**Scout robot for a five-in-one coding kit**

**Who and why**
- Children from 8 up who own stud bricks and want a first programmable robot.
- One kit builds five vehicles by taking apart and rebuilding. This brief covers the Scout: a tracked rover with a head that is posed by hand.

**Use**
- Indoor floors, dry. Driven by 2.4 GHz remote or phone, or by stored programs.
- At least 0.25 m/s on a level floor.
- Can turn round without driving forward.
- 0.7 h of driving per charge, from a 3.7 V rechargeable supply with a USB-C socket.
- The head tilts at least 25° up and 25° down from its normal pose, and stays where it is left.

**Size and strength**
- Fits a shelf space 250 mm long, 160 mm wide and 170 mm high, with the head at any angle.
- 600 g at most.
- A child's hand may push any outer piece with 10 N. Pieces may come off but not break.

**Must fit**
- The common brick system: 8.0 mm grid; plates 3.2 mm and bricks 9.6 mm high; studs 4.88 mm across and 1.7 mm high.
- Pin holes 4.9 mm, counterbored 6.2 mm by 0.8 mm; cross axles 4.8 mm; bars 3.2 mm.
- Everything the child builds with comes apart by hand and can be used again.

**Standards**
- EN 71-1 and IEC 62115. No child may reach the battery without a tool.

**Volume, cost and maker**
- 50,000 kits a year.
- Factory cost of the kit up to €15, for a shop price near €60.
- Made by our toy moulding plant, with hand assembly. Tools can hold 0.02 mm on fitting faces. We have no two-shot presses.

The designer's answer:

**What the floor asks of the drive**

I design for 530 g, a weight of 5.2 N. The hardest regular duty is turning, when the tracks slip on the floor. With half the weight on each side and a friction of 0.6, a track slips at 1.6 N. The other loads are the 10 N hand push and the weight of the head on its hinge.

**Short tracks behind, rolling rings in front**

Tracks over the full length would span 172 mm. With my link pitch of 11.64 mm that takes 2 × 172 / 11.64 + 10 = 39.6 links a side. This is not a whole number, so the chain would need a tensioner. I use a driven track of 21 links on a 64 mm wheelbase, and a free-rolling ring of 10 links in front: 31 links a side instead of 40.

The pitch comes from the grid: 64 mm is 5.5 pitches. Two runs and one full turn of a ten-tooth sprocket therefore make exactly 21 links, and the chain closes without a tensioner.

Each side has its own motor and the robot steers by the difference in speed. A steering linkage would add pieces and could not turn the robot without driving forward.

**Rubber only on the rings**

Rubber on the driven tracks, at a friction near 1, would need 2.6 N × 18.5 mm = 48 mN m a side before they slip. Bare ribs at 0.6 need 29 mN m, so the driven tracks stay bare.

The rings get one TPE pad on each link. A ring's flat lies 24.4 mm from its axle, while the track runs up to 25.3 mm below its own. The 0.9 mm pads make up the difference. With no two-shot press, each pad is a separate button with a barb that snaps into the link.

The price is a slow turn. The rubber holds the nose, so the tracks must slide sideways about 140 mm behind the front axles, while their drive acts only 48 mm from the centreline.

**Two motors in a 52 mm space**

The power unit lies between the tracks and is 52.2 mm wide inside. Two size 130 motors end to end measure 2 × 29 = 58 mm over their bearing bosses, without their shafts. They therefore lie side by side, pointing to the tail, and each 10-tooth pinion drives a 28-tooth crown gear. Three spur stages of 12 to 30 teeth follow, for 43.75 to 1.

- Bare stall torque at the sprocket: 3.5 mN m × 43.75 × 0.65 = 100 mN m.
- Current is limited to about 0.75 A of the motor's 1.1 A, which leaves 68 mN m.
- Running torque, at 0.3 of bare stall: 30 mN m, against the 29 needed.
- Free speed: 9,600 / 43.75 = 219 rpm. At 116 mm a turn that is 0.42 m/s.

With two spur stages the running torque would drop to about 12 mN m.

At 68 mN m the last gear's teeth carry 9 N, or 9 / (3.8 × 0.5 × 0.32) = 15 MPa with their 3.8 mm width, module 0.5 and a form factor of about 0.32, below acetal's fatigue strength of about 25 MPa. The compound gears turn on 2 mm steel pins. The output gear runs in the case on a 7.2 mm journal and takes a cross axle in its socket.

The cost aim decides for plain brushed motors with our own moulded gears, instead of geared motors with encoders. Programs therefore run by time, and distances will drift with the charge and the floor.

**Axles that stick out**

The axles are crosses, 4.8 mm across, with a section modulus of about 7.3 mm³. The front axle has the longest lever. The ring's outer edge stands 43 mm outside its bearing, so 10 N straight across gives 430 / 7.3 = 59 MPa. A slanting push on the edge of the tread has a lever of about 49 mm and gives 67 MPa. Acetal yields near 65 MPa, so such a push could leave an acetal axle bent. The two front axles are therefore made of steel, which yields above 200 MPa; that adds a bought piece, some cost and about 10 g. All other axles are acetal. Those of the driven tracks come nearest their limit: a slanting push has a lever of about 38 mm there and gives 52 MPa. To spread the load inboard, each front axle runs in the lower frame beam and in an L-shaped ring pinned to both beams, which cannot swing.

**Nothing live outside the box**

One closed ABS unit holds the motors, gears, board and a 600 mAh lithium cell. A separate battery box would need leads that a child could unplug or trap. All leads stay inside: two to each motor, through notches in the gear cover, and two to the cell. The board limits each motor's current and stops a stalled motor; resettable fuses back it up. Switch and USB-C socket face the tail; like the board's other parts, they are specified but not in the model yet. Four screws from below close the lid, so the cell needs a tool. Studs on the lid and pin holes in the sides make the unit a building piece.

**Pieces that grip and let go**

A pin tight all round would need more force than a child has. My pins are free in the hole, 4.85 mm in 4.9 mm, and grip by four ribs at 4.98 mm on walls that slots make springy. Cross holes clear the axle and pinch it by two nibs, 0.08 mm tight. These fits depend on the 0.02 mm tools.

**Hull and head**

Two struts with holes 48 mm apart hold the hull with its nose 7° down. The head turns on the ribbed middle of a long pin. At 35 g and 35 mm it needs 12 mN m to stay put. I estimate the pin's grip at 12 N × 2.45 mm = 29 mN m, to be tested. An eye dish stops it 31° down on a clip tile, and a tail pulley stops it 39° up on the deck.

**Moulding millions of small pieces**

The 62 links alone make 3.1 million pieces a year, so every plastic piece is injection moulded.
- ABS for bricks, beams, panels and wheels: stiff and true to size.
- Acetal for pins, axles (but for the front two), gears and links, which flex or slide.
- PC for the clear visor and the blue lenses.
- TPE for pads and for the long rods, which bend aside when knocked.

Deep walls have 0.6° of draft. Slides form the holes that lie across the mould's pull, and the links' claws and bar ends. One tool serves a shape in several colours, which keeps the tool count down. Motors, steel pins, front axles, screws, cell, foam pad and board components are bought.

**From bench to bedroom floor**

At the plant, gears and shafts drop into open slots in the case. Each motor comes down 1.55 mm nearer the nose than its place and slides toward the tail into mesh. The gear cover closes all the slots; board, cell and lid follow from above.

The child pins the frame to the unit, adds axles and sprockets, and snaps the driven tracks together link by link. Bumper, rear deck, head and hull follow, and the two front rings go on last. For service, four screws open the unit; the rest of the robot comes apart by hand.

**Check against the brief**

- Size: met. 222 × 140 mm, 148 mm high as posed and 154 mm at the highest point of the head's swing, within 250 × 160 × 170 mm.
- Mass: met by estimate, 530 g of the 600 g allowed.
- Speed: to be tested under load; 0.42 m/s free.
- Turning: to be tested. I expect it to work but slowly. The 29 mN m needed rests on an assumed friction and lies only 3% under the running torque; if the tracks stick, the pads must grip less.
- Driving time: to be tested. 600 mAh at 0.85 A gives 0.71 h, with no margin for an ageing cell; a larger cell or a lower current has to be found before release.
- Control: not shown. The 2.4 GHz link and the stored programs have to be worked out with the board.
- Supply and charging: 3.7 V met by the cell; charging not shown until the USB-C socket and charger are drawn.
- Head travel: met, 31° down and 39° up, against 25° each way. Holding: to be tested.
- 10 N push: to be tested. By the sum above a slanting push puts 67 MPa on the steel front axle, which yields above 200. The acetal track axles, at 52 of 65 MPa, are to be tested first, and must become steel if they stay bent; then the front axle's bearings and the other outer pieces. A hand on the nose can also make the ring pads brush the chin beam, 1.3 mm away.
- Brick system: met in size for studs, layer heights, pin holes, axles and bars. The wheels and neck fairings have the full 6.2 mm counterbores, since a pin's 5.9 mm collar would not enter one of 5.6 or 5.8 mm. The axles are 4.8 mm across, since at 4.7 mm they may sit loose in standard cross holes. That leaves them 0.1 mm of play in the pin holes, where their free running is to be tested. Bars are 3.2 mm on the handles, the aerials and the round plates with a bar.
- Taking apart: the child's joints are all push or snap fits; hand forces, and the grip after repeated building, to be tested.
- Standards: battery access met by the screws; the rest to be tested.
- Cost: not shown against the €15; pieces, tools and hand assembly have to be costed before release. Plain motors, shared tools and the shorter chains serve it.

design.py (build123d, millimetres) builds the pieces and their assembly, and ends with product, the parts list, where each made piece names the folder of its shop programs. Its other words: bodies: what moves as one, the first standing still; joins: how the copies of a body hold; joints: a tree, each at 0 in the pose drawn; holds_by: the pair that keeps a setting, or hand, or load; stops: copies that meet at the end of a range; couples: gears, screws, belts and cables; rolls: how it runs on the floor; cables: drawn only; order: each copy with the way it comes from, and how far; show: about six seconds of the product at work; along: threaded on before the wire is fixed; yearly: how many are made in a year; spec: the ratings, loads, sizes and flows of such a product; drives: what moves each axis. Part 1 of 3:

FILE: design.py
"""Scout rover of a five-in-one brick kit: two driven tracks, two rolling track rings, a power module and a posable head."""

import math
from functools import cache

from build123d import *


# ---- The brick system: standard sizes of studs, pin holes, cross axles and bars; the grip needs tools that hold these to 0.02, finer than ordinary moulding
GRID, GAP = 8, 0.2
PLATE_H, BRICK_H, ROOF = 3.2, 9.6, 1.2
STUD_D, STUD_H, STUD_BORE = 4.88, 1.7, 3.0  # a stud is 0.08 tight in its socket
SOCKET, SOCKET_H = 4.8, 2.0
SOCKET_FLATS, SOCKET_R = 4.82, 2.1  # a socket for one stud grips by four flats, 0.06 tight, and its round corners stay clear
TUBE_D, TUBE_BORE = 6.5, 4.6  # under plates and bricks
HOLE_D, HOLE_Z, SINK_D, SINK_H = 4.9, 5.8, 6.2, 0.8
BEAM_W, BEAM_T, RING_T = 7.4, 7.8, 7.6
PIN_D, PIN_L, COLLAR_D, COLLAR_H = 4.85, 7.8, 5.9, 0.75  # the shank is free in its hole
PIN_SLOT, PIN_SLOT_L, MIDDLE_SLOT = 1.0, 6, (1.2, 8)  # slots make the ends and the middle of a long pin springy
GRIP_D, GRIP_Y, GRIP_RAMP = 4.98, (1.55, 1.95), 0.4  # four friction ribs on the springy walls, 0.04 tight each
END_GRIP, MIDDLE_GRIP = (3.4, 6.6), (3.6, 5.6)  # where the ribs begin and end, from the collar
LIP_D, LIP_RAMP = 5.2, 0.38  # the lip has a ramp of about 30 degrees each way, and fades out toward the slot
AXLE_D, AXLE_ARM, CROSS_D, CROSS_W = 4.8, 1.86, 4.92, 1.9  # an axle runs with 0.1 of play in a pin hole; a cross hole clears it by 0.12
NIB_SPAN, NIB_W, NIB_L, NIB_FLOOR = 4.72, 0.6, 1.2, 1.8  # two nibs in a cross hole pinch the axle by 0.08; in a blind hole they stand near its floor
NIB_DEEP = 2.7  # in a hole that one core pin forms, the nibs stand this far past its middle
CROSS_SINK_D = 5.1  # recess at the mouth of a long cross hole
BORE, BAR_D = 3.14, 3.2
STEM_D, STEM_GRIP_D = 3.08, 3.22  # a stem is free in a pin's bore and grips by two nibs, 0.08 tight
PEG_L = 6
TIP_HOLE_D, TIP_HOLE_H = 1.4, 1.5  # in the ends of aerials and handles
DISC_D = GRID - GAP
LEAD_IN = 0.3
DRAFT = 0.6  # on deep walls
SLOPE = math.tan(math.radians(DRAFT))

# ---- Tracks
TEETH, WHEELBASE, RUN_LINKS = 10, 64, 5
LINK_PITCH = WHEELBASE / (RUN_LINKS + 0.5)
PITCH_R = LINK_PITCH / 2 / math.sin(math.pi / TEETH)
LINK_W, SHOE_L, SHOE_Z, SHOE_T, RIB_H, RIB_W, RIB_PITCH = 36, 11, 3.5, 1.2, 1.8, 1.2, 4.2
TREAD_Z = SHOE_Z + SHOE_T + RIB_H
TONGUE_W, TONGUE_L, WINDOW_W, WINDOW_X = 11.4, 2.6, 11.8, -2.9  # the tongue with its claws drops through the next link's window
CLAW_R, CLAW_GAP, LUG_T, HINGE_BAR_L = 2.7, 2.6, 1.5, 28
GUIDE_Y, GUIDE_FLARE = 3.7, 0.35  # the claws' inner faces flare, and lead a link onto the teeth from 2 mm to either side
SPROCKET_D, SPROCKET_W, TIP_W, RIM_D, RIM_W, WALL = 39.6, 6.2, 4.8, 31.4, 15.6, 1.3
PULLEY_D, PULLEY_W, GROOVE_W, PULLEY_SLIT = 24, 3.9, 1.8, (11.5, 1)
PAD_D, PAD_H, PAD_BARB = 7, 0.9, 0.3
GROOVE_DEPTH, RING_R, RING_WALL = 0.7, 11.2, 1.2
AXLE_Z = PITCH_R + TREAD_Z
TRACK_Y, RING_Y = 48, 52

# ---- Power module, about the idler axle
CASE_X, CASE_Y, CASE_WALL = (-8, 80), 27.9, 1.8
CASE_Z, SEAM_Z, FLOOR_Z = -BRICK_H, 11.7, -8.4
LID_Z = BRICK_H - HOLE_Z + 6 * PLATE_H  # as high as a holed brick on the axles with six plates on it
COVER_Z, COVER_T = 8.4, 1.5
STAY_Y, STAY_SIZE, STAY_PLAY = 25.2, (13.5, 1), 0.1  # two stays on the gear cover stop under the lid
DOWELS, DOWEL_D, DOWEL_HOLE_D = (27.5, 74), 2.44, 2.4
LID_GUIDES = (4, 64)
LUG_IN, INNER_WALL_X, INNER_WALL_Y = 20.8, (-6.7, 28), 20.95
SIDE_HOLES, STUD_HOLE_X = (0, 8, 24), 48
PILLARS = [(x, side * 23.7) for x in (16, 75.5) for side in (-1, 1)]
SCREW_D, PILOT_D, SCREW_SEAT_Z = 2.2, 1.7, 6.6
MODULE, PINION_N, CROWN_N, SMALL_N, LARGE_N, SHIFT, BACKLASH, ROOT_R = 0.5, 10, 28, 12, 30, 0.3, 0.05, 0.15
GEAR_SPAN = MODULE * (SMALL_N + LARGE_N) / 2
RATIO = CROWN_N / PINION_N * (LARGE_N / SMALL_N) ** 3
GEAR_X = [WHEELBASE - k * GEAR_SPAN for k in (3, 2, 1, 0)]
GEAR_Y = (14.3, 16.9, 19.5, 23.7)  # the outer face of each gear's large wheel
WHEEL_W, OUTPUT_W = 2.2, 3.8
SMALL_W, HUB_L = (2.9, 4.2, 4.2, 0), (9, 5, 5, 7.4)  # each gear's small wheel, outward from that face, and its hub, inward
HUB_D, BOSS_H, END_PLAY, CROWN_PLAY = 4.2, 0.3, 0.15, 0.06  # the crown gear stands on its outer post, where its mesh pushes it
CROWN_TIP, CROWN_ROOT, CROWN_W = 2.15, 3.3, 1  # tips and roots of the face teeth, from the motor's axis
JOURNAL_D, STUB_D, STUB_L, OUTPUT_END, OUTPUT_SOCKET = 7.2, 3, 1.8, 2.1, 4.8
GEAR_PIN_D, GEAR_PIN_L, GEAR_BORE, POST_T = 2, 51.5, 2.1, 1.5
SEAT_RISE, SEAT_FLARE = 2, 0.8  # each seat in the case is a slot with a flared mouth
MOTOR_X, MOTOR_Y, MOTOR_D, MOTOR_H, MOTOR_L = 22.2, 10.1, 20.1, 15.1, 25
PINION_X, PINION_W, PINION_HUB, PINION_BORE = 24.1, 1.9, 2, 1.94
MOTOR_SLIDE, GROOVE_WALL = 1.55, 1  # a motor comes down this far back, with its tail in a groove of the case, and slides into mesh
MOTOR_NOSE, MOTOR_TAIL = (6.15, 1.7), (10, 2.3)  # bearing bosses of the size 130: diameter and length
TERMINAL_SPAN = 16.4
CELL_X, CELL_SIZE, CELL_PLAY = 14, (30.5, 37, 6), 0.6  # a 603035 pouch with its protection circuit folded onto the left end
BOARD_X, BOARD_W, BOARD_Z, BOARD_T, BOARD_HOLES, BOARD_HOLE_D = (32, 77.8), 39, 13.5, 1.0, (38, 68), 2.4
USB_Y, SWITCH_Y, LAMP_Y = -10, 10, 0.75
NOTCHES = ((USB_Y, 13, 8.3), (SWITCH_Y, 10, 8.3), (LAMP_Y, 4, 4.4))  # USB-C plug, slider of the switch, window of the two lamps
MOTOR_MOUTH, MOTOR_PITCH = (42, 14.5), 1.25  # PicoBlade sockets, facing forward over 12 mm of free room
CELL_MOUTH, CELL_PITCH = (56, -19), 2  # JST PH socket, facing out over the case's rim
CONTACT_Z = BOARD_Z + BOARD_T + 2

# ---- Chassis, hull and head
FRAME_X = -1.5 * GRID  # the module's lug holes lie in line with its studs, half a step from its side holes
FRONT_X, SIDE_WHEEL_X = FRAME_X - 12 * GRID, FRAME_X - 5 * GRID
HULL_PIVOT, STRUT_FOOT, STRUT_HEAD, STRUT_L = (FRAME_X - GRID, 48), (FRAME_X - 9 * GRID, 8), (-64, 16), 48
NECK_PIVOT, HEAD_PIVOT, NECK_ANGLE, NECK_RANGE = (8, 16), (52, -32), 28.5, (-31, 39)
CHIN_ANGLE, CLIP_LEAN = 27, 30
DECK_Z = 2 * GRID - HOLE_Z + BRICK_H
PANEL_H, PANEL_Y, SKIN_T = 23.4, 48, 1.5
VISOR_H, VISOR_END, VISOR_CROWN, VISOR_T = 23.2, (41.3, 5), 11, 2
TAIL_CURVE = ((-4, 3.9), (-12, 2.6), (-19.7, -0.8))
NECK_CURVE, NECK_RAKE = ((3, 7.9), (-8, 7.4), (-20.5, 5)), 0.05
TAIL_OUTLINE = ((GAP / 2, -19.6), (9, -19.6), (44, -13.5), (54, 0))
NECK_OUTLINE, NECK_HOLES, NECK_SOCKETS, NECK_L = ((0, 1.2), (0, -1.2), (6, -14), (33, -20), (54, -5)), (20, 36, 52), (28, 44), 64
NECK_BLEND, NECK_BEAD, EYE_SOCKET, SCALLOP = ((4, 7), (2.6, 7.7), (0.5, 8.1)), (1.4, 0.5), 8.5, 0.7  # bead: width and height; scallop: depth of the fairings' hollow ends
LOUVRE, LOUVRE_PITCH, LOUVRE_SPAN, LOUVRE_DEPTH = (4, 13), 7, 54, 0.8
EYE_Y, LARGE_DISH, SMALL_DISH, LENS_D = 16, (24, 5), (20, 2), 15.6  # dishes: diameter and rise
EYE_SEAT, EYE_RIM = 6.2, (1.8, 2.1)  # the white ring: where the grey dish sits in it, and its rim's width and depth
VISOR_RIB = ((33, 5.5), (45, 2), (45, -0.5), (41, 0.5), (33, 4.4))
TOOTH_L, CLAW_D = 16.5, 8.6

X, Y, Z = Vector(1, 0, 0), Vector(0, 1, 0), Vector(0, 0, 1)
SIDES = (-1, 1)
ON_BASE = (Align.CENTER, Align.CENTER, Align.MIN)
CUT = Mode.SUBTRACT


# ================================================================ features that the pieces share
@cache
def turned(*profile):
    """A body of revolution about z from (radius, z) points."""
    with BuildPart() as body:
        with BuildSketch(Plane.XZ):
            Polygon(*profile, align=None)
        revolve(axis=Axis.Z)
    return body.part


def post(d, z0, z1):
    """A round post or core from z0 to z1 that narrows toward z1 by the draft."""
    return turned((0, z0), (d / 2, z0), (d / 2 - SLOPE * abs(z1 - z0), z1), (0, z1))


def stud():
    r = STUD_D / 2
    return turned((0, -0.1), (r, -0.1), (r, STUD_H - LEAD_IN), (r - LEAD_IN, STUD_H), (0, STUD_H))


@cache
def stud_socket(depth):
    """A socket for one stud, with four flats; it reaches depth to either side of a face."""
    with BuildPart() as body:
        with BuildSketch():
            RectangleRounded(SOCKET_FLATS, SOCKET_FLATS, SOCKET_R)
        extrude(amount=depth, both=True)
    return body.part


def pin_hole(length=BEAM_T, sink=SINK_D, bore=HOLE_D):
    """A straight bore between two drafted counterbores."""
    half = [(0, length / 2 + 0.2), (sink / 2 + 0.05, length / 2 + 0.2), (sink / 2, length / 2 - SINK_H), (bore / 2, length / 2 - SINK_H)]
    return turned(*half, *[(r, -z) for r, z in reversed(half)])


@cache
def cross(across, arm, length):
    """The cross of an axle or of its hole, centred on z."""
    with BuildPart() as body:
        with BuildSketch():
            Rectangle(across + 1, arm)
            Rectangle(arm, across + 1)
            Circle(across / 2, mode=Mode.INTERSECT)
        extrude(amount=length / 2, both=True)
    return body.part


@cache
def nibs():
    """Two short ramped nibs on the x axis, centred on z."""
    r, end = NIB_SPAN / 2, NIB_L / 2
    with BuildPart() as body:
        add(turned((r, -end), (r + 0.2, -end - 1), (r + 0.2, end + 1), (r, end)))
        Box(GRID, NIB_W, GRID, mode=Mode.INTERSECT)
    return body.part


@cache
def cross_hole(length=GRID, grips=(0,)):
    """A cross hole, centred on z, with a pair of nibs at each height in grips."""
    with BuildPart() as body:
        add(cross(CROSS_D, CROSS_W, length))
        with Locations(*[(0, 0, z) for z in grips]):
            add(nibs(), mode=CUT)
    return body.part


def cross_socket(depth):
    """A cross hole that reaches depth to either side of a face, and grips near its floor."""
    return cross_hole(2 * depth, (NIB_FLOOR - depth, depth - NIB_FLOOR))


@cache
def sunk_cross_hole(length=BEAM_T):
    """A cross hole through a piece, with a lead-in recess at each end."""
    return cross_hole(length) + pin_hole(length, CROSS_SINK_D, 1)


@cache
def blind_cross_hole(depth):
    """A drafted cross hole from z = 0 upward; it grips near its floor."""
    grow = 2 * SLOPE * depth
    with BuildPart() as body:
        with BuildSketch():
            Rectangle(GRID, CROSS_W + grow)
            Rectangle(CROSS_W + grow, GRID)
        extrude(amount=depth, taper=DRAFT)
        add(post(CROSS_D + grow, 0, depth), mode=Mode.INTERSECT)
        with Locations((0, 0, depth - NIB_FLOOR)):
            add(nibs(), mode=CUT)
    return body.part


@cache
def axle(length):
    r, end = AXLE_D / 2, length / 2
    with BuildPart() as body:
        add(cross(AXLE_D, AXLE_ARM, length))
        add(turned((0, -end), (r - 0.4, -end), (r + 0.1, 0.5 - end), (r + 0.1, end - 0.5), (r - 0.4, end), (0, end)), mode=Mode.INTERSECT)
    return body.part


@cache
def friction_ribs(z0, z1, d=GRIP_D, band=GRIP_Y):
    """Ribs along z, in a band to each side of y = 0, with a ramp at each end; their crests lie on the diameter d."""
    r = d / 2
    with BuildPart() as body:
        with Locations((0, 0, z0 - GRIP_RAMP)), GridLocations(0, sum(band), 1, 2):
            Box(GRID, band[1] - band[0], z1 - z0 + 2 * GRIP_RAMP, align=ON_BASE)
        add(turned((0, z0 - GRIP_RAMP), (r - 0.1, z0 - GRIP_RAMP), (r, z0), (r, z1), (r - 0.1, z1 + GRIP_RAMP), (0, z1 + GRIP_RAMP)), mode=Mode.INTERSECT)
    return body.part


@cache
def slot(z0, z1):
    """A round-ended slot through a pin, along x."""
    with BuildPart() as body:
        with BuildSketch(Plane.YZ):
            with Locations((0, (z0 + z1) / 2)):
                SlotOverall(z1 - z0, PIN_SLOT, rotation=90)
        extrude(amount=GRID / 2, both=True)
    return body.part


@cache
def pin_end(length=PIN_L):
    """Collar, ribbed shank and split lip of a friction pin, from z = 0 upward; the bore is left to the piece."""
    r, last = PIN_D / 2, length - PIN_L
    with BuildPart() as body:
        add(turned((0, 0), (r, 0), (r, length - 2 * LIP_RAMP), (LIP_D / 2 + 0.02, length - LIP_RAMP), (r - 0.05, length), (0, length)))
        add(slot(length - PIN_SLOT_L, length + 1), mode=CUT)
        with BuildSketch(Plane.XY.offset(length)):
            Circle(GRID / 2)
            SlotOverall(LIP_D, PIN_D, rotation=90, mode=CUT)
        extrude(amount=-1, mode=CUT)
        Cylinder(COLLAR_D / 2, COLLAR_H, align=ON_BASE)
        add(friction_ribs(last + END_GRIP[0], last + END_GRIP[1]))
        if last:
            add(friction_ribs(*MIDDLE_GRIP))
            add(slot(*MIDDLE_SLOT), mode=CUT)
    return body.part


@cache
def peg():
    """A split, ribbed peg for a blind pin hole, from z = 0 downward."""
    r = PIN_D / 2
    with BuildPart() as body:
        add(turned((0, 0), (r, 0), (r, LEAD_IN - PEG_L), (r - LEAD_IN, -PEG_L), (0, -PEG_L)))
        add(friction_ribs(1 - PEG_L, -2.6))
        add(slot(-PEG_L - 1, -0.8), mode=CUT)
    return body.part


# ================================================================ plates, tiles and bricks
def underside(long, wide):
    return long * GRID - GRID + SOCKET, wide * GRID - GRID + SOCKET


@cache
def block(long, wide, height=PLATE_H, studs=True):
    """A plate, tile or brick, long studs along x; studs grip between its walls and its tubes or pegs."""
    draft, room = DRAFT * (height > PLATE_H), height - ROOF
    with BuildPart() as body:
        with BuildSketch():
            Rectangle(long * GRID - GAP, wide * GRID - GAP)
        extrude(amount=height, taper=draft)
        with BuildSketch():
            Rectangle(*underside(long, wide))
        extrude(amount=room, taper=draft, mode=CUT)
        if wide > 1:
            with GridLocations(GRID, GRID, long - 1, wide - 1):
                add(post(TUBE_D + 2 * SLOPE * (room - SOCKET_H), room, 0))
                add(post(TUBE_BORE, 0, room), mode=CUT)
        elif long > 1:
            with GridLocations(GRID, GRID, long - 1, 1):
                add(post(GRID - SOCKET + 2 * SLOPE * (room - 1), room, 0))
        if studs:
            with Locations((0, 0, height)), GridLocations(GRID, GRID, long, wide):
                add(stud())
    return body.part


def make_plate_1x1():
    return block(1, 1)


def make_plate_1x2():
    return block(2, 1)


def make_plate_1x3():
    return block(3, 1)


def make_plate_1x8():
    return block(8, 1)


def make_plate_2x2():
    return block(2, 2)


def make_plate_2x3():
    return block(3, 2)


def make_plate_2x4():
    return block(4, 2)


def make_plate_2x6():
    return block(6, 2)


def make_plate_3x3():
    return block(3, 3)


def make_plate_6x6():
    return block(6, 6)


def make_tile_1x2():
    return block(2, 1, studs=False)


def make_tile_1x3():
    return block(3, 1, studs=False)


def make_tile_2x3():
    return block(3, 2, studs=False)


def make_tile_2x4():
    return block(4, 2, studs=False)


def make_brick_2x2():
    return block(2, 2, BRICK_H)


def make_rail_plate():
    with BuildPart() as body:
        add(block(2, 1))
        with Locations((0, -GRID / 2 - 1.6, 0)):
            Box(2 * GRID - GAP, 3.6, PLATE_H - GAP, align=ON_BASE)
    return body.part


def make_grille():
    with BuildPart() as body:
        add(block(2, 1, studs=False))
        with Locations((0, 0, ROOF)), GridLocations(0, 3.2, 1, 2):
            Box(2 * GRID, 1.5, PLATE_H, align=ON_BASE, mode=CUT)
    return body.part


def make_clip_tile():
    with BuildPart() as body:
        add(block(1, 1, studs=False))
        with BuildSketch(Plane.XZ):
            Polygon((-3.3, PLATE_H), (3.3, PLATE_H), (2.7, 6.8), (-2.7, 6.8), align=None)
            with Locations((0, 5.2)):
                Circle(BORE / 2, mode=CUT)
                Polygon((-1.45, 0), (1.45, 0), (1.7, 1.7), (-1.7, 1.7), align=None, mode=CUT)
        extrude(amount=1.7, both=True)
    return body.part


def make_turntable_base():
    with BuildPart() as body:
        add(block(2, 2, studs=False))
        with Locations((0, 0, SOCKET_H)):
            Cylinder(6.7, PLATE_H, align=ON_BASE, mode=CUT)
        with PolarLocations(5, 4):
            Box(4, 2, SOCKET_H, align=ON_BASE)
    return body.part


def make_side_stud_brick():
    with BuildPart() as body:
        add(block(2, 1, BRICK_H))
        with Locations(Plane.XZ.offset(DISC_D / 2)), Locations((0, HOLE_Z)), GridLocations(GRID, 0, 2, 1):
            add(stud())
    return body.part


def make_holed_brick():
    with BuildPart() as body:
        with BuildSketch():
            Rectangle(8 * GRID - GAP, DISC_D)
        extrude(amount=BRICK_H, taper=DRAFT)
        with BuildSketch():
            Rectangle(*underside(8, 1))
            with GridLocations(GRID, 0, 7, 1):
                Circle((GRID - SOCKET) / 2, mode=CUT)
        extrude(amount=SOCKET_H, mode=CUT)
        with Locations((0, 0, BRICK_H)), GridLocations(GRID, 0, 8, 1):
            add(stud())
        with Locations(Plane.XZ), Locations((0, HOLE_Z)), GridLocations(GRID, 0, 8, 1):
            add(pin_hole(), mode=CUT)
    return body.part


def make_bracket():
    with BuildPart() as body:
        add(block(2, 1))
        with BuildSketch(Plane.XY.offset(PLATE_H)):
            with Locations((0, -GRID / 2 - SKIN_T / 2)):
                Rectangle(2 * GRID - GAP, SKIN_T)
        extrude(amount=DISC_D, dir=-Z, taper=DRAFT)
        with Locations((0, -GRID / 2, 0)):
            Box(2 * GRID - 2 * GAP, 1, PLATE_H, align=ON_BASE)
        with Locations(Plane.XZ.offset(GRID / 2 + SKIN_T)), Locations((0, PLATE_H - GRID / 2)), GridLocations(GRID, 0, 2, 1):
            add(stud())
    return body.part


def make_wedge():
    """The 1 x 1 slope; its thick end is +x."""
    with BuildPart() as body:
        with BuildSketch():
            Rectangle(DISC_D, DISC_D)
        extrude(amount=2 * PLATE_H, taper=DRAFT)
        with BuildSketch(Plane.XZ):
            Polygon((-4, 2.1), (4, 6.2), (4, 7), (-4, 7), align=None)
        extrude(amount=GRID, both=True, mode=CUT)
        add(stud_socket(1.8), mode=CUT)
    return body.part


def make_curved_slope():
    """2 x 2, two plates high; its thick end is +x and sits one plate up."""
    with BuildPart() as body:
        with BuildSketch():
            Rectangle(2 * GRID - GAP, 2 * GRID - GAP)
        extrude(amount=2 * PLATE_H, taper=DRAFT)
        with BuildSketch(Plane.XZ):
            with BuildLine():
                Polyline((-GRID, 2), (-GRID, GRID), (3, GRID), (3, 2 * PLATE_H))
                TangentArc((3, 2 * PLATE_H), (-GRID, 2), tangent=(-1, 0))
            make_face()
            with Locations((GRID - GAP / 2, 0)):
                Rectangle(2 * GRID, 2 * PLATE_H)
        extrude(amount=GRID, both=True, mode=CUT)
        with Locations((-GRID / 2, 0, 0), (GRID / 2, 0, PLATE_H)):
            Box(SOCKET, GRID + SOCKET, 1.8, align=ON_BASE, mode=CUT)
            Cylinder((GRID - SOCKET) / 2, 1.8, align=ON_BASE)
    return body.part


def make_round_tile():
    r = DISC_D / 2
    with BuildPart() as body:
        add(turned((0, 0), (r, 0), (r, PLATE_H - GAP), (r - GAP, PLATE_H), (0, PLATE_H)))
        add(stud_socket(SOCKET_H), mode=CUT)
    return body.part


def make_round_plate():
    with BuildPart() as body:
        add(make_round_tile())
        with Locations((0, 0, PLATE_H)):
            add(stud())
        Cylinder(STUD_BORE / 2, 2 * GRID, mode=CUT)
    return body.part


def make_bar_plate():
    with BuildPart() as body:
        add(make_round_plate())
        with Locations(Plane.YZ), Locations((0, PLATE_H / 2)):
            # the bar's root is thinner, so that it stays clear of the plate below
            add(turned((0, 3), (1.5, 3), (1.5, 4), (BAR_D / 2, 4.1), (BAR_D / 2, 11.5), (1.2, 11.9), (0, 11.9)))
    return body.part


def make_lamp_tile():
    with BuildPart() as body:
        add(make_round_tile())
        add(post(3.5, PLATE_H, 6.4))
        add(post(1.5, 6.5, 4), mode=CUT)
    return body.part


# ================================================================ beams, pins, axles and connectors
@cache
def beam(holes):
    with BuildPart() as body:
        with BuildSketch():
            SlotCenterToCenter((holes - 1) * GRID, BEAM_W)
        extrude(amount=BEAM_T / 2, both=True, taper=DRAFT)
        with GridLocations(GRID, 0, holes, 1):
            add(pin_hole(), mode=CUT)
    return body.part


def make_beam_5():
    return beam(5)


def make_beam_7():
    return beam(7)


def make_beam_9():
    return beam(9)


def make_beam_13():
    return beam(13)


def make_angle_beam():
    """Five holes along x, three along y; the short leg ends in a cross hole."""
    with BuildPart() as body:
        with BuildSketch():
            with BuildLine():
                r, long, short = BEAM_W / 2, 4 * GRID, 2 * GRID
                Line((0, -r), (long, -r))
                ThreePointArc((long, -r), (long + r, 0), (long, r))
                FilletPolyline((long, r), (r, r), (r, short), radius=0.5)
                ThreePointArc((r, short), (0, short + r), (-r, short))
                Line((-r, short), (-r, 0))
                RadiusArc((-r, 0), (0, -r), -r)
            make_face()
        extrude(amount=BEAM_T / 2, taper=DRAFT)
        mirror(about=Plane.XY)
        with Locations((0, GRID), *[(k * GRID, 0) for k in range(5)]):
            add(pin_hole(), mode=CUT)
        with Locations((0, 2 * GRID)):
            add(sunk_cross_hole(), mode=CUT)
    return body.part


def make_chin_beam():
    """Eleven holes, along z and along y by turns."""
    with BuildPart() as body:
        with BuildSketch():
            SlotCenterToCenter(10 * GRID, BEAM_W)
        extrude(amount=BEAM_T / 2, both=True, taper=DRAFT)
        with GridLocations(2 * GRID, 0, 6, 1):
            add(pin_hole(), mode=CUT)
        with Locations(Plane.XZ), GridLocations(2 * GRID, 0, 5, 1):
            add(pin_hole(BEAM_T), mode=CUT)
    return body.part


def make_spacer():
    with BuildPart() as body:
        with BuildSketch():
            Circle(BEAM_W / 2 + 0.1)
        extrude(amount=BEAM_T / 2, both=True, taper=DRAFT)
        add(pin_hole(), mode=CUT)
    return body.part


@cache
def connector(holes=1, axle_end=False, leg=False):
    """A row of pin holes along z, with a friction pin or an axle stub toward +x; a leg has one more hole beside the last, toward +y."""
    centres = [(-k * GRID, 0) for k in range(holes)]
    with BuildPart() as body:
        with BuildSketch() as outline:
            with Locations(((1 - holes) * GRID / 2, 0)):
                SlotOverall((holes - 1) * GRID + BEAM_W, BEAM_W) if holes > 1 else Circle(BEAM_W / 2)
            if leg:
                heel = centres[-1][0]
                centres.append((heel, GRID))
                with Locations((heel, GRID / 2)):
                    SlotCenterToCenter(GRID, BEAM_W, rotation=90)
                fillet(outline.vertices().sort_by_distance((heel + BEAM_W / 2, BEAM_W / 2, 0))[0], 0.5)
        extrude(amount=RING_T / 2, both=True, taper=DRAFT)
        with Locations(Plane.YZ):
            add(turned((0, 2), (COLLAR_D / 2, 2), (COLLAR_D / 2, GRID / 2), (0, GRID / 2)))
        with Locations(Plane(X * GRID / 2, x_dir=Z, z_dir=X)):
            if axle_end:
                with Locations((0, 0, PIN_L / 2 - 0.5)):
                    add(axle(PIN_L + 0.6))
            else:
                add(pin_end())
                Cylinder(BORE / 2, GRID, align=ON_BASE, mode=CUT)
        with Locations(*centres):
            add(pin_hole(RING_T), mode=CUT)
    return body.part


def make_pin_ring():
    return connector()


def make_axle_ring():
    return connector(axle_end=True)


def make_double_ring():
    """The front axle's outer bearing."""
    # its tail and its leg each take a pin from one beam of the frame, so that it can't swing
    return connector(3, leg=True)


def make_cross_block():
    """A cross hole along z, and a pin hole along y one step toward +x."""
    with BuildPart() as body:
        with BuildSketch():
            with Locations((GRID, 0)):
                SlotCenterToCenter(2 * GRID, BEAM_W)
        extrude(amount=BEAM_W / 2, both=True, taper=DRAFT)
        with BuildSketch(Plane.XZ):
            SlotCenterToCenter(2 * GRID, BEAM_W + 0.1)
        extrude(amount=GRID, both=True, mode=Mode.INTERSECT)
        add(sunk_cross_hole(BEAM_W), mode=CUT)
        with Locations(Plane.XZ), Locations((GRID, 0)):
            add(pin_hole(), mode=CUT)
    return body.part


def make_tooth():
    """A pointed trim piece on a pin hole, cored from behind."""
    with BuildPart() as body:
        with BuildSketch():
            with BuildLine():
                ThreePointArc((0, BEAM_W / 2), (-BEAM_W / 2, 0), (0, -BEAM_W / 2))
                Polyline((0, -BEAM_W / 2), (6, -3.4), (TOOTH_L, -1.4), (TOOTH_L, 1.4), (6, 3.4), (0, BEAM_W / 2))
            make_face()
        extrude(amount=BEAM_T / 2, both=True, taper=DRAFT)
        with BuildSketch(Plane.XZ):
            with BuildLine():
                Polyline((17, 0.4), (17, 5), (4, 5), (4, BEAM_T / 2))
                TangentArc((4, BEAM_T / 2), (17, 0.4), tangent=(1, 0))
            make_face()
        extrude(amount=GRID, both=True, mode=CUT)
        add(pin_hole(), mode=CUT)
        with BuildSketch(Plane.XY.offset(-BEAM_T / 2)):
            Polygon((4.4, -2.1), (12, -0.9), (12, 0.9), (4.4, 2.1), align=None)
        extrude(amount=4.6, taper=1, mode=CUT)
    return body.part


@cache
def pin(length):
    with BuildPart() as body:
        add(pin_end(length))
        add(pin_end(), rotation=(180, 0, 0))
        Cylinder(BORE / 2, 6 * GRID, mode=CUT)
    return body.part


def make_pin():
    return pin(PIN_L)


def make_long_pin():
    return pin(PIN_L + GRID)


def make_stud_pin():
    with BuildPart() as body:
        add(pin_end(), rotation=(180, 0, 0))
        add(stud())
        Cylinder(BORE / 2, 3 * GRID, mode=CUT)
    return body.part


@cache
def axle_pin(length):
    with BuildPart() as body:
        add(pin_end(), rotation=(180, 0, 0))
        with Locations((0, 0, length / 2 - 0.4)):
            add(axle(length + 0.4))
        with Locations((0, 0, -GRID / 2 - 1)):
            Cylinder(BORE / 2, GRID, mode=CUT)
    return body.part


def make_axle_pin():
    return axle_pin(PIN_L)


def make_long_axle_pin():
    return axle_pin(PIN_L + GRID)


def make_collar_pin():
    with BuildPart() as body:
        add(peg())
        add(turned((0, 0), (3.5, 0), (3.5, 1), (3, 1.5), (3.5, 2), (3.5, 3), (0, 3)))
        Cylinder(BORE / 2, 2 * GRID, mode=CUT)
    return body.part


def make_claw_pin():
    with BuildPart() as body:
        add(peg())
        Cylinder(2.6, 3, align=ON_BASE)
        with Locations((0, 0, -COLLAR_H)):
            Cylinder(COLLAR_D / 2, COLLAR_H, align=ON_BASE)
        with BuildSketch(Plane.YZ):
            with Locations((0, 5.6)):
                Circle(CLAW_D / 2)
                Circle(1.8, mode=CUT)
                Polygon((-1.3, 0), (1.3, 0), (1.9, 5), (-1.9, 5), align=None, mode=CUT)
        extrude(amount=2.7, both=True)
        with Locations((0, 0, -PEG_L)):
            Cylinder(BORE / 2, 2 * PEG_L, mode=CUT)
    return body.part


def make_axle_2():
    return axle(2 * GRID - 0.6)


def make_axle_3():
    return axle(3 * GRID - 0.6)


def make_axle_5():
    return axle(5 * GRID - 0.6)


def make_axle_7():
    return axle(7 * GRID - 0.6)


def make_axle_13():
    return axle(13 * GRID - 0.6)


def make_stop_axle():
    """The collar at z = 0 runs in the counterbores of two neighbours and keeps the axle in."""
    with BuildPart() as body:
        with Locations((0, 0, 11)):
            add(axle(35.6))
        Cylinder(COLLAR_D / 2, 2 * COLLAR_H)
    return body.part


@cache
def bush(length, flange):
    half = [(0, length / 2), (BEAM_W / 2, length / 2), (BEAM_W / 2, length / 2 - flange), (3.35, length / 2 - flange - 0.4)]
    with BuildPart() as body:
        add(turned(*half, *[(r, -z) for r, z in reversed(half)]))
        add(cross_hole(), mode=CUT)
    return body.part


def make_bush():
    return bush(BEAM_T, 1.4)


def make_half_bush():
    return bush(BEAM_T / 2, 1.1)


def bar(z0, z1, d=BAR_D):
    r = d / 2
    return turned((0, z0), (r - LEAD_IN, z0), (r, z0 + LEAD_IN), (r, z1 - LEAD_IN), (r - LEAD_IN, z1), (0, z1))


def make_rod():
    """Of stiff rubber, so that it bends aside when it is knocked or fallen on."""
    return bar(0, 6 * GRID - 0.6, BORE + 0.09)


@cache
def stem(length, grip):
    """A stem for a pin's bore, from z = 0 downward; its nibs lie grip below that, where the pin is not split."""
    with BuildPart() as body:
        add(bar(-length, 0.5, STEM_D))
        add(friction_ribs(-grip - NIB_L / 2, -grip + NIB_L / 2, STEM_GRIP_D, (0, NIB_W / 2)))
    return body.part


def make_aerial():
    with BuildPart() as body:
        add(stem(6, 1.6))
        add(bar(0, 1.8, 5))
        add(bar(1, 8.2))
        with Locations((0, 0, 8.2)):
            Cylinder(TIP_HOLE_D / 2, 2 * TIP_HOLE_H, mode=CUT)
    return body.part


def make_handle():
    """A bar along x on a stem along -z."""
    with BuildPart() as body:
        add(stem(9, 3.6))
        with Locations(Plane.YZ):
            add(bar(-8, 4))
            add(bar(-2.2, 11, 3.8))
            with Locations((0, 0, -8)):
                Cylinder(TIP_HOLE_D / 2, 2 * TIP_HOLE_H, mode=CUT)
    return body.part


def make_clip_tube():
    """A clip about z with a tube toward +x."""
    with BuildPart() as body:
        with BuildSketch():
            Circle(2.7)
        extrude(amount=1.6, both=True)
        with Locations(Plane.YZ):
            add(turned((0, 2), (1.5, 2), (3, 4), (3, 12), (STUD_BORE / 2, 12), (STUD_BORE / 2, 5), (0, 5)))
        with BuildSketch():
            Circle(BORE / 2)
            Polygon((0, -1.3), (0, 1.3), (-3, 1.5), (-3, -1.5), align=None)
        extrude(amount=2, both=True, mode=CUT)
    return body.part


# ================================================================ panels, fairings and visor
@cache
def panel(long, edge_holes):
    """Three holes high, its face toward +z, hollow behind; four pin holes in the face, two cross holes in each end."""
    length, hole_x, top = long * GRID - GAP, (long - 3) * GRID / 2, BEAM_T / 2
    with BuildPart() as body:
        with BuildSketch():
            Rectangle(2 * hole_x - 12, PANEL_H)
        extrude(amount=top, both=True, taper=DRAFT)
        with BuildSketch(Plane.YZ):
            RectangleRounded(PANEL_H - GAP, BEAM_T, 2.2)
        extrude(amount=length / 2, both=True)
        # pockets in the back
        add(rib(2 * hole_x - 15, PANEL_H - 2 * SKIN_T - GAP, -top, top - SKIN_T), mode=CUT)
        add(rib(length - 2 * SKIN_T, BEAM_T, -top, top - SKIN_T), mode=CUT)
        for x in edge_holes:
            with Locations((x, BEAM_T)):
                add(rib(BEAM_W, BEAM_W - 0.6, top - SKIN_T, -top))
        with GridLocations(2 * hole_x, 2 * GRID, 2, 2):
            add(pin_hole(), mode=CUT)
        with Locations(Plane.YZ.offset(length / 2), Plane.YZ.offset(-length / 2)), GridLocations(2 * GRID, 0, 2, 1):
            add(cross_socket(PIN_L), mode=CUT)
        for x in edge_holes:
            with Locations(Plane.XZ), Locations((x, 0, -GRID)):
                add(cross_hole(GRID + 1, (NIB_DEEP,)), mode=CUT)
        with BuildSketch(Plane.XY.offset(top)):
            Rectangle(2 * hole_x + 6, 3.6)
        extrude(amount=-0.3, mode=CUT)
    return body.part


def make_side_panel():
    return panel(11, (-2 * GRID, 2 * GRID))


def make_deck_panel():
    return panel(7, ())


@cache
def under_skin(curve, rake, depth):
    """All that lies more than depth behind a fairing's face; curve gives the face as three (y, z) points, and it falls by rake along x."""
    back = 40
    points = [(y, z - depth + rake * back) for y, z in curve]
    with BuildPart() as body:
        with BuildSketch(Plane.YZ.offset(-back)):
            with BuildLine():
                ThreePointArc(*points)
                Polyline(points[2], (-60, points[2][1]), (-60, -60), (60, -60), (60, points[0][1]), points[0])
            make_face()
        extrude(amount=160, dir=(1, 0, -rake))
    return body.part


def make_left_tail_fairing():
    """Along x from the side panel's end, y up, face toward +z."""
    top = BEAM_T / 2
    with BuildPart() as body:
        with BuildSketch():
            with BuildLine():
                Polyline(TAIL_OUTLINE[-1], (51.5, BEAM_W / 2), (GAP / 2, BEAM_W / 2), *TAIL_OUTLINE[:-1])
                SagittaArc(*TAIL_OUTLINE[-2:], SCALLOP)
            make_face()
        extrude(amount=GRID, both=True)
        add(under_skin(TAIL_CURVE, 0, SKIN_T), mode=CUT)
        with Locations((GRID / 2, -2 * GRID)):
            add(post(BEAM_W - 0.4, 1, -top))
        add(under_skin(TAIL_CURVE, 0, 0), mode=Mode.INTERSECT)
        with BuildSketch(Plane.XY.offset(top - SKIN_T)):
            with Locations((GAP / 2, 0)):
                Rectangle(40, BEAM_W, align=(Align.MIN, Align.CENTER))
        extrude(amount=BEAM_T - SKIN_T, dir=-Z, taper=DRAFT)
        with Locations((GRID / 2, -2 * GRID)):
            add(stud_socket(GRID), mode=CUT)
            with Locations((0, 0, -1.2)):
                Cylinder(SINK_D / 2 - 0.5, GRID, align=ON_BASE, mode=CUT)
        with Locations((1.5 * GRID, 0)):
            add(pin_hole(), mode=CUT)
        with Locations(Plane.YZ):
            add(cross_socket(GRID), mode=CUT)
        with Locations(Plane.XZ), Locations((4.5 * GRID, 0)):
            add(cross_hole(GRID, (NIB_DEEP,)), mode=CUT)
        with Locations((3 * GRID, 0)):
            add(rib(15, BEAM_W - 2 * SKIN_T, -top, top - SKIN_T), mode=CUT)
    return body.part


def make_right_tail_fairing():
    return mirror(make_left_tail_fairing(), Plane.XY)


def make_left_neck_fairing():
    """Along the eye's axis x, y up, face toward +z; the eye axle goes in at x = 8, the tail pulley at x = 64."""
    half, end = BEAM_T / 2, NECK_OUTLINE[-1][0]
    with BuildPart() as body:
        with BuildSketch(Plane.XY.offset(GRID)):
            with Locations((GRID, 0)):
                Rectangle(end - GRID, BEAM_T, align=(Align.MIN, Align.CENTER))
        extrude(amount=GRID + half, dir=-Z, taper=DRAFT)
        with BuildSketch():
            with BuildLine():
                Polyline(*NECK_OUTLINE[2:], (end, half), (2.5, half), *NECK_OUTLINE[:2])
                SagittaArc(*NECK_OUTLINE[1:3], SCALLOP)
            make_face()
        outline = extrude(amount=2 * GRID, both=True, mode=Mode.PRIVATE)
        add(outline - under_skin(NECK_CURVE, NECK_RAKE, SKIN_T))
        add(under_skin(NECK_CURVE, NECK_RAKE, 0), mode=Mode.INTERSECT)
        add(under_skin(NECK_BLEND, NECK_RAKE, 0), mode=Mode.INTERSECT)
        with Locations((end - NECK_BEAD[0] / 2 - GAP, -0.7)):
            band = Box(NECK_BEAD[0], GRID + 0.4, 2 * GRID, mode=Mode.PRIVATE)
        add((band & under_skin(NECK_CURVE, NECK_RAKE, -NECK_BEAD[1])) - under_skin(NECK_CURVE, NECK_RAKE, 1))
        with Locations(Plane.YZ):
            add(post(BEAM_W, end - 1, NECK_L))
            with Locations((0, 0, GRID)):
                add(cross_socket(EYE_SOCKET), mode=CUT)
            with Locations((0, 0, NECK_L)):
                add(cross_socket(PIN_L), mode=CUT)
        # the raised saddle under the claws, with a groove along its outer edge
        with Locations((28, half, 0.45)):
            Box(24, 3, GRID + 0.7)
            with Locations((0, 1.5, 2.95)):
                Box(11, 0.8, 1, mode=CUT)
        # a round boss gives the last pin hole its wall; the other two open on the saddle
        with Locations(Plane.XZ), Locations((NECK_HOLES[-1], 0, -half)):
            Cylinder(BEAM_W / 2, BEAM_W, align=ON_BASE)
        with Locations(Plane.XZ), Locations(*[(x, 0, -GRID / 2) for x in NECK_HOLES]):
            Cylinder(HOLE_D / 2, 2 * PEG_L + GAP, mode=CUT)
        with Locations(Plane.XZ), Locations(*[(x, 0, -face) for x, face in zip(NECK_HOLES, (half + 1.5, half + 1.5, half))]):
            Cylinder(SINK_D / 2, 2 * SINK_H, mode=CUT)
        # sockets on the inner side
        with Locations(*[(x, 0, -half) for x in NECK_SOCKETS]):
            add(blind_cross_hole(PIN_L), mode=CUT)
    return body.part


def make_right_neck_fairing():
    return mirror(make_left_neck_fairing(), Plane.XY)


@cache
def behind_visor(depth):
    """All that lies more than depth behind the visor's face, from eye to eye."""
    (end, z), reach = VISOR_END, 46
    radius = (end**2 + (VISOR_CROWN - z) ** 2) / (2 * (VISOR_CROWN - z))
    with BuildPart() as body:
        with BuildSketch(Plane.XZ):
            with Locations((0, VISOR_CROWN - radius)):
                Circle(radius - depth)
            Rectangle(2 * reach, 80, mode=Mode.INTERSECT)
        extrude(amount=40, both=True)
    return body.part


def make_visor():
    """A bowed pane, x across, y up, face toward +z, with three louvres, two ribs and an eye at each end."""
    with BuildPart() as body:
        with BuildSketch():
            Rectangle(2 * VISOR_END[0], VISOR_H)
            Rectangle(2 * PANEL_Y, BEAM_T - 1)
        extrude(amount=2 * GRID, both=True)
        add(behind_visor(0), mode=Mode.INTERSECT)
        add(behind_visor(VISOR_T + 1), mode=CUT)
        with BuildSketch():
            Rectangle(2 * VISOR_END[0] - 2 * SKIN_T, VISOR_H - 2 * SKIN_T)
        add(extrude(amount=2 * GRID, both=True, mode=Mode.PRIVATE) & behind_visor(VISOR_T), mode=CUT)
        with BuildSketch():
            with GridLocations(LOUVRE_SPAN, 0, 2, 1), GridLocations(LOUVRE_PITCH, 0, 3, 1):
                Rectangle(*LOUVRE)
        add(extrude(amount=2 * GRID, mode=Mode.PRIVATE) - behind_visor(LOUVRE_DEPTH), mode=CUT)
        for side in SIDES:
            with BuildSketch(Plane.XZ.offset(side * 2.6)):
                Polygon(*VISOR_RIB, align=None)
                mirror(about=Plane.YZ)
            extrude(amount=0.6, both=True)
        with Locations(Plane.XZ), GridLocations(2 * PANEL_Y, 0, 2, 1):
            Cylinder(BEAM_W / 2, BEAM_T)
            add(cross_hole(), mode=CUT)
    return body.part


# ================================================================ wheels, tracks and eyes
def make_sprocket():
    rim, inner = RIM_D / 2, RIM_D / 2 - WALL
    with BuildPart() as body:
        half = [(0, WALL / 2), (RING_R, WALL / 2), (RING_R + 0.1, BEAM_T / 2), (RING_R + RING_WALL, BEAM_T / 2), (RING_R + RING_WALL + 0.1, WALL / 2)]
        half += [(inner - 0.1, WALL / 2), (inner, RIM_W / 2 - LEAD_IN), (inner + LEAD_IN, RIM_W / 2), (rim - 0.1 - LEAD_IN, RIM_W / 2), (rim - 0.1, RIM_W / 2 - LEAD_IN)]
        half += [(rim, SPROCKET_W / 2), (SPROCKET_D / 2, TIP_W / 2)]
        add(turned(*half, *[(r, -z) for r, z in reversed(half)]))
        with BuildSketch():
            with PolarLocations(PITCH_R, TEETH):
                Circle(BAR_D / 2 + 0.15)
                Polygon((-0.6, -1.62), (3, -3.1), (3, 3.1), (-0.6, 1.62), align=None)
        extrude(amount=SPROCKET_W, both=True, mode=CUT)
        for side in SIDES:
            add(post(BEAM_W - 0.4, 0, side * BEAM_T / 2))
            with PolarLocations(GRID, 6):
                add(post(BEAM_W + 0.1, 0, side * BEAM_T / 2))
                add(post(HOLE_D + 0.08, side * GRID / 2, 0), mode=CUT)
                add(post(SINK_D + 0.02, side * GRID / 2, side * (BEAM_T / 2 - SINK_H)), mode=CUT)
        # the teeth are cored from the inner side
        with PolarLocations(rim + 1.6, TEETH, 180 / TEETH):
            add(rib(2, 4, -SPROCKET_W / 2, 0), mode=CUT)
        add(sunk_cross_hole(), mode=CUT)
    return body.part


def make_pulley():
    r, side = PULLEY_D / 2, PULLEY_W / 2
    half = [(0, side), (r, side), (r, GROOVE_W / 2)]
    with BuildPart() as body:
        add(turned(*half, (r - GROOVE_DEPTH, 0), *[(x, -z) for x, z in reversed(half)]))
        with PolarLocations(GRID, 6, 90):
            add(pin_hole(PULLEY_W), mode=CUT)
        add(cross_hole(), rotation=(0, 0, 90), mode=CUT)
        Box(*PULLEY_SLIT, GRID, mode=CUT)
    return body.part


@cache
def dish(d, rise, hub):
    """Its rim lies on z = 0 and its crown toward +z; the hub reaches down to z = hub."""
    with BuildPart() as body:
        with BuildSketch(Plane.XZ):
            with BuildLine():
                Polyline((3.5, rise - WALL), (3.45, hub), (0, hub), (0, rise), (3.5, rise))
                RadiusArc((3.5, rise), (d / 2, 1), d)
                Polyline((d / 2, 1), (d / 2, 0), (d / 2 - WALL, 0))
                RadiusArc((d / 2 - WALL, 0), (3.5, rise - WALL), -d)
            make_face()
        revolve(axis=Axis.Z)
        add(cross_hole(3 * GRID, ((hub + rise) / 2,)), mode=CUT)
    return body.part


def make_large_dish():
    return dish(*LARGE_DISH, -1)


def make_small_dish():
    return dish(*SMALL_DISH, 0)


def make_eye_ring():
    """A shallow cup with a rounded rim; the small dish sits on its hub at z = 0."""
    r, (wide, deep) = LARGE_DISH[0] / 2, EYE_RIM
    with BuildPart() as body:
        with BuildSketch(Plane.XZ):
            with BuildLine():
                Polyline((r - wide, 0), (3.5, -2.3), (3.45, 0), (0, 0), (0, -4), (3.5, -4), (r - 1, -deep / 2), (r, -deep / 2), (r, 0))
                ThreePointArc((r, 0), (r - wide / 2, wide / 2 - 0.05), (r - wide, 0))
            make_face()
        revolve(axis=Axis.Z)
        add(cross_hole(3 * GRID, (-2,)), mode=CUT)
    return body.part


def make_lens():
    """A stepped blue eye with a scalloped rim."""
    with BuildPart() as body:
        add(turned((0, 0), (3.5, 0), (3.5, 2), (6.5, 1), (6.5, 0), (LENS_D / 2, 0), (LENS_D / 2, 2), (7, 2.3), (7, 2.8), (5, 3.4), (5, 3.8), (1.6, 4.3), (1.6, 4.6), (0, 4.6)))
        with PolarLocations(8.9, 6):
            Cylinder(1.4, GRID, mode=CUT)
        add(cross_socket(3.3), mode=CUT)
    return body.part


def guide_room():
    """The room between a link's claws, in which the sprocket's teeth run."""
    with BuildPart() as body:
        with BuildSketch(Plane.YZ):
            Polygon(*[(side * (GUIDE_Y - GUIDE_FLARE * z), z) for side, z in ((-1, -4), (1, -4), (1, SHOE_Z), (-1, SHOE_Z))], align=None)
        extrude(amount=LINK_PITCH)
    return body.part


def make_track_link():
    """Runs along x, tread toward +z; the claws under its tongue, at +x, snap down on the bar in the next link's window."""
    hinge, edge, rib_z = LINK_PITCH / 2, LINK_W / 2, SHOE_Z + SHOE_T
    with BuildPart() as body:
        with BuildSketch(Plane.XZ):
            Polygon((hinge - CLAW_R, 0), (hinge + 0.8, 1), (hinge + 0.8, SHOE_Z), (2.9, SHOE_Z), align=None)
            with Locations((hinge, 0)):
                Circle(CLAW_R)
                Circle(BAR_D / 2 + 0.1, mode=CUT)
                Polygon((-CLAW_GAP / 2, 0), (-CLAW_GAP / 2, -1.5), (-2, -3), (2, -3), (CLAW_GAP / 2, -1.5), (CLAW_GAP / 2, 0), align=None, mode=CUT)
        extrude(amount=TONGUE_W / 2, both=True)
        add(guide_room(), mode=CUT)
        with Locations((0, 0, SHOE_Z)):
            Box(SHOE_L, LINK_W, SHOE_T, align=ON_BASE)
            with Locations((SHOE_L / 2, 0)):
                Box(2 * TONGUE_L, TONGUE_W, SHOE_T, align=ON_BASE)
        with BuildSketch(Plane.YZ):
            Polygon((-edge, rib_z), (edge, rib_z), (edge - RIB_H, TREAD_Z), (RIB_H - edge, TREAD_Z), align=None)
        rib = extrude(amount=RIB_W / 2, both=True, mode=Mode.PRIVATE)
        with GridLocations(RIB_PITCH, 0, 3, 1):
            add(rib)
        with Locations((0, 0, rib_z)):
            Cylinder(2.2, RIB_H, align=ON_BASE)
            with GridLocations(0, 2 * GRID, 1, 2):
                Cylinder(3.4, RIB_H, align=ON_BASE)
                Cylinder(HOLE_D / 2, GRID, mode=CUT)
        with Locations((WINDOW_X, 0, SHOE_Z)):
            Box(GRID, WINDOW_W, GRID, align=(Align.MAX, Align.CENTER, Align.CENTER), mode=CUT)
        for side in SIDES:
            with BuildSketch(Plane.XZ.offset(side * (WINDOW_W + LUG_T) / 2)):
                with Locations((-hinge, 0)):
                    Circle(2)
                Polygon((0.8 - hinge, -1.8), (-2.8, SHOE_Z), (-SHOE_L / 2, SHOE_Z), (-hinge, 1), align=None)
            extrude(amount=LUG_T / 2, both=True)
            with Locations(Plane.XZ), Locations((-hinge, 0)):
                add(post(BAR_D, side * (WINDOW_W + LUG_T) / 2, side * HINGE_BAR_L / 2))
        with Locations(Plane.XZ), Locations((-hinge, 0)):
            Cylinder(BAR_D / 2, WINDOW_W + LUG_T / 2)
    return body.part


def make_track_pad():
    """A rubber button; its hollow stem has a barb that catches behind the shoe."""
    r, grip = HOLE_D / 2, SHOE_Z - TREAD_Z
    stem = [(r, 0), (r, grip), (r + PAD_BARB, grip - 0.4), (r - 0.4, grip - 1.5), (1.1, grip - 1.5), (1, -0.5), (0, -0.5)]
    return turned((0, PAD_H), (PAD_D / 2 - 0.6, PAD_H), (PAD_D / 2, 0.4), (PAD_D / 2, 0), *stem)


# ================================================================ power module
def involute(angle):
    return math.tan(angle) - angle


def half_tooth(teeth, shift, radius):
    """Half the angle that a 20 degree involute tooth takes up at that radius."""
    pitch, pressure = MODULE * teeth / 2, math.radians(20)
    thick = MODULE * (math.pi / 2 + 2 * shift * math.tan(pressure)) - BACKLASH
    return thick / (2 * pitch) + involute(pressure) - involute(math.acos(min(1, pitch * math.cos(pressure) / radius)))


@cache
def spur(teeth, shift, turn=0):
    """The outline of a spur gear, with a tooth on +x if turn is 0 and a gap if it is 0.5."""
    pitch = MODULE * teeth / 2
    root, tip = pitch - MODULE * (1.25 - shift), pitch + MODULE * (1 + shift)
    foot = max(root, pitch * math.cos(math.radians(20)))
    flank = (foot, (foot + tip) / 2, tip)

    def point(k, side, r):
        angle = 2 * math.pi * (k + turn) / teeth + side * half_tooth(teeth, shift, r)
        return r * math.cos(angle), r * math.sin(angle)

    with BuildSketch() as outline:
        with BuildLine():
            for k in range(teeth):
                for side in SIDES:
                    ThreePointArc(*[point(k, side, r) for r in flank])
                    if foot > root:
                        Line(point(k, side, root), point(k, side, foot))
                Line(point(k, -1, tip), point(k, 1, tip))
                Line(point(k, 1, root), point(k + 1, -1, root))
        make_face()
        fillet([v for v in outline.vertices() if math.hypot(v.X, v.Y) < root + 0.01], ROOT_R)
    return outline.sketch


def make_pinion():
    """Pressed on the motor's 2 mm shaft, 0.06 tight; its teeth are chamfered to slide into mesh, and its hub takes the gate."""
    with BuildPart() as body:
        extrude(spur(PINION_N, SHIFT), amount=PINION_W, dir=Z)
        add(turned((0, 0), (3.3, 0), (3.3, PINION_W - 0.4), (2.9, PINION_W), (0, PINION_W)), mode=Mode.INTERSECT)
        add(post(3.8, PINION_W, PINION_W + PINION_HUB))
        Cylinder(PINION_BORE / 2, 2 * GRID, mode=CUT)
        add(turned((0, 0), (PINION_BORE / 2 + GAP, 0), (PINION_BORE / 2, LEAD_IN), (0, LEAD_IN)), mode=CUT)
    return body.part


def compound_gear(wheel, k):
    """A large wheel below z = 0 with a small one above it; a hub and a boss take the end thrust."""
    with BuildPart() as body:
        add(wheel)
        extrude(spur(SMALL_N, SHIFT), amount=SMALL_W[k], dir=Z)
        add(post(HUB_D, SMALL_W[k], SMALL_W[k] + BOSS_H))
        add(post(HUB_D, 0, -HUB_L[k]))
        Cylinder(GEAR_BORE / 2, 3 * GRID, mode=CUT)
    return body.part

def make_crown_gear():
    """Face teeth toward -z for the motor's pinion."""
    axis_z, inner = MOTOR_Y - GEAR_Y[0], MODULE * CROWN_N / 2
    with BuildPart() as tooth:
        for r in (inner, inner + CROWN_W / 2, inner + CROWN_W):
            rolling = r * PINION_N / CROWN_N
            lean = math.tan(math.acos(MODULE * PINION_N / 2 * math.cos(math.radians(20)) / rolling))
            middle = math.pi * r / CROWN_N - rolling * half_tooth(PINION_N, SHIFT, rolling) - BACKLASH / 2
            with BuildSketch(Plane.YZ.offset(r)):
                Polygon(*[(side * (middle + (h - rolling) * lean), axis_z + h) for side, h in ((-1, CROWN_TIP), (1, CROWN_TIP), (1, CROWN_ROOT), (-1, CROWN_ROOT))], align=None)
        loft(ruled=True)
    with BuildPart() as wheel:
        with Locations((0, 0, axis_z + CROWN_ROOT)):
            Cylinder(inner + CROWN_W + GAP, -axis_z - CROWN_ROOT, align=ON_BASE)
        with PolarLocations(0, CROWN_N, 180 / CROWN_N):
            add(tooth.part)
    return compound_gear(wheel.part, 0)


def make_step_gear():
    return compound_gear(extrude(spur(LARGE_N, -SHIFT, 0.5), amount=WHEEL_W, dir=-Z), 1)


def make_output_gear():
    """Its hub stops on the inner post and its boss on the outer one; the journal holds the socket for the drive axle."""
    with BuildPart() as body:
        extrude(spur(LARGE_N, -SHIFT, 0.5), amount=OUTPUT_W, dir=-Z)
        add(turned((3.8, -OUTPUT_W), (5.5, -OUTPUT_W), (5.4, -1.6), (3.9, -1.6)), mode=CUT)
        add(post(JOURNAL_D + 1.6, 0, BOSS_H))
        add(post(JOURNAL_D, 0, OUTPUT_END))
        add(post(HUB_D, -OUTPUT_W, -HUB_L[3]))
        add(post(STUB_D, -HUB_L[3], -HUB_L[3] - STUB_L))
        with Locations((0, 0, OUTPUT_END)):
            add(cross_socket(OUTPUT_SOCKET), mode=CUT)
    return body.part


def case_outline(inset=0):
    with BuildSketch() as outline:
        with Locations((sum(CASE_X) / 2, 0)):
            RectangleRounded(CASE_X[1] - CASE_X[0] - GAP - 2 * inset, 2 * (CASE_Y - inset), 2.5 - inset)
    return outline.sketch


def seats():
    """The posts that carry the gear pins, the output gears and the motors' noses: x, y, turn about z, width, bore."""
    posts = []
    for k, (x, y) in enumerate(zip(GEAR_X, GEAR_Y)):
        inner, outer = (GEAR_PIN_D + 0.02,) * 2 if k < 3 else (STUB_D + 0.1, JOURNAL_D + 0.15)
        posts.append((x, y - HUB_L[k] - END_PLAY - POST_T / 2, 0, 6, inner))
        posts.append((x, y + SMALL_W[k] + BOSS_H + (END_PLAY if k else CROWN_PLAY) + POST_T / 2, 0, max(6, outer + 3.6), outer))
    posts.append((MOTOR_X + GAP / 2 + POST_T / 2, MOTOR_Y, 90, MOTOR_NOSE[0] + 3.6, MOTOR_NOSE[0] + 0.04))
    return [(x, side * y, *rest) for x, y, *rest in posts for side in SIDES]


def rib(long, wide, z0, z1):
    """A rib with its root at z0, long by wide at its end z1."""
    grow = 2 * SLOPE * abs(z1 - z0)
    with BuildPart() as body:
        with BuildSketch(Plane.XY.offset(z0)):
            Rectangle(long + grow, wide + grow)
        extrude(amount=abs(z1 - z0), dir=(0, 0, z1 - z0), taper=DRAFT)
    return body.part


@cache
def lower_seat(wide, bore):
    """A post on the case's floor; its slot has a flared mouth and its top is chamfered, so that shaft and gears find their way in."""
    r, top, half = bore / 2, SEAT_RISE, POST_T / 2
    with BuildPart() as body:
        add(rib(wide, POST_T, FLOOR_Z, top))
        with BuildSketch(Plane.XZ):
            Circle(r)
            Polygon((-r, 0), (r, 0), (r + 0.02, top - SEAT_FLARE), (r + SEAT_FLARE, top), (-r - SEAT_FLARE, top), (-r - 0.02, top - SEAT_FLARE), align=None)
        extrude(amount=POST_T, both=True, mode=CUT)
        with BuildSketch(Plane.YZ):
            Polygon((half - LEAD_IN, top), (half + LEAD_IN, top - SEAT_RISE), (half + LEAD_IN, top), align=None)
            mirror(about=Plane.YZ)
        extrude(amount=wide, both=True, mode=CUT)
    return body.part


@cache
def upper_seat(wide, bore):
    """A post under the gear cover that closes a slot; over a thin shaft it ends in a tongue."""
    with BuildPart() as body:
        add(rib(wide, POST_T - 2 * GAP, COVER_Z, SEAT_RISE + 0.1))
        if bore < 2 * SEAT_RISE:
            add(rib(0.8 * bore, POST_T - 2 * GAP - 0.1, SEAT_RISE + 0.1, 0.4 * bore))
        Cylinder(bore / 2, 2 * POST_T, rotation=(90, 0, 0), mode=CUT)
    return body.part


def motor_pads(z0):
    """The ribs that bear on the motors' flats."""
    with BuildPart() as body:
        with Locations((MOTOR_X - MOTOR_L / 2, 0)), GridLocations(14, 2 * MOTOR_Y, 2, 2):
            add(rib(1.2, 12, z0, math.copysign(MOTOR_H / 2, z0)))
    return body.part
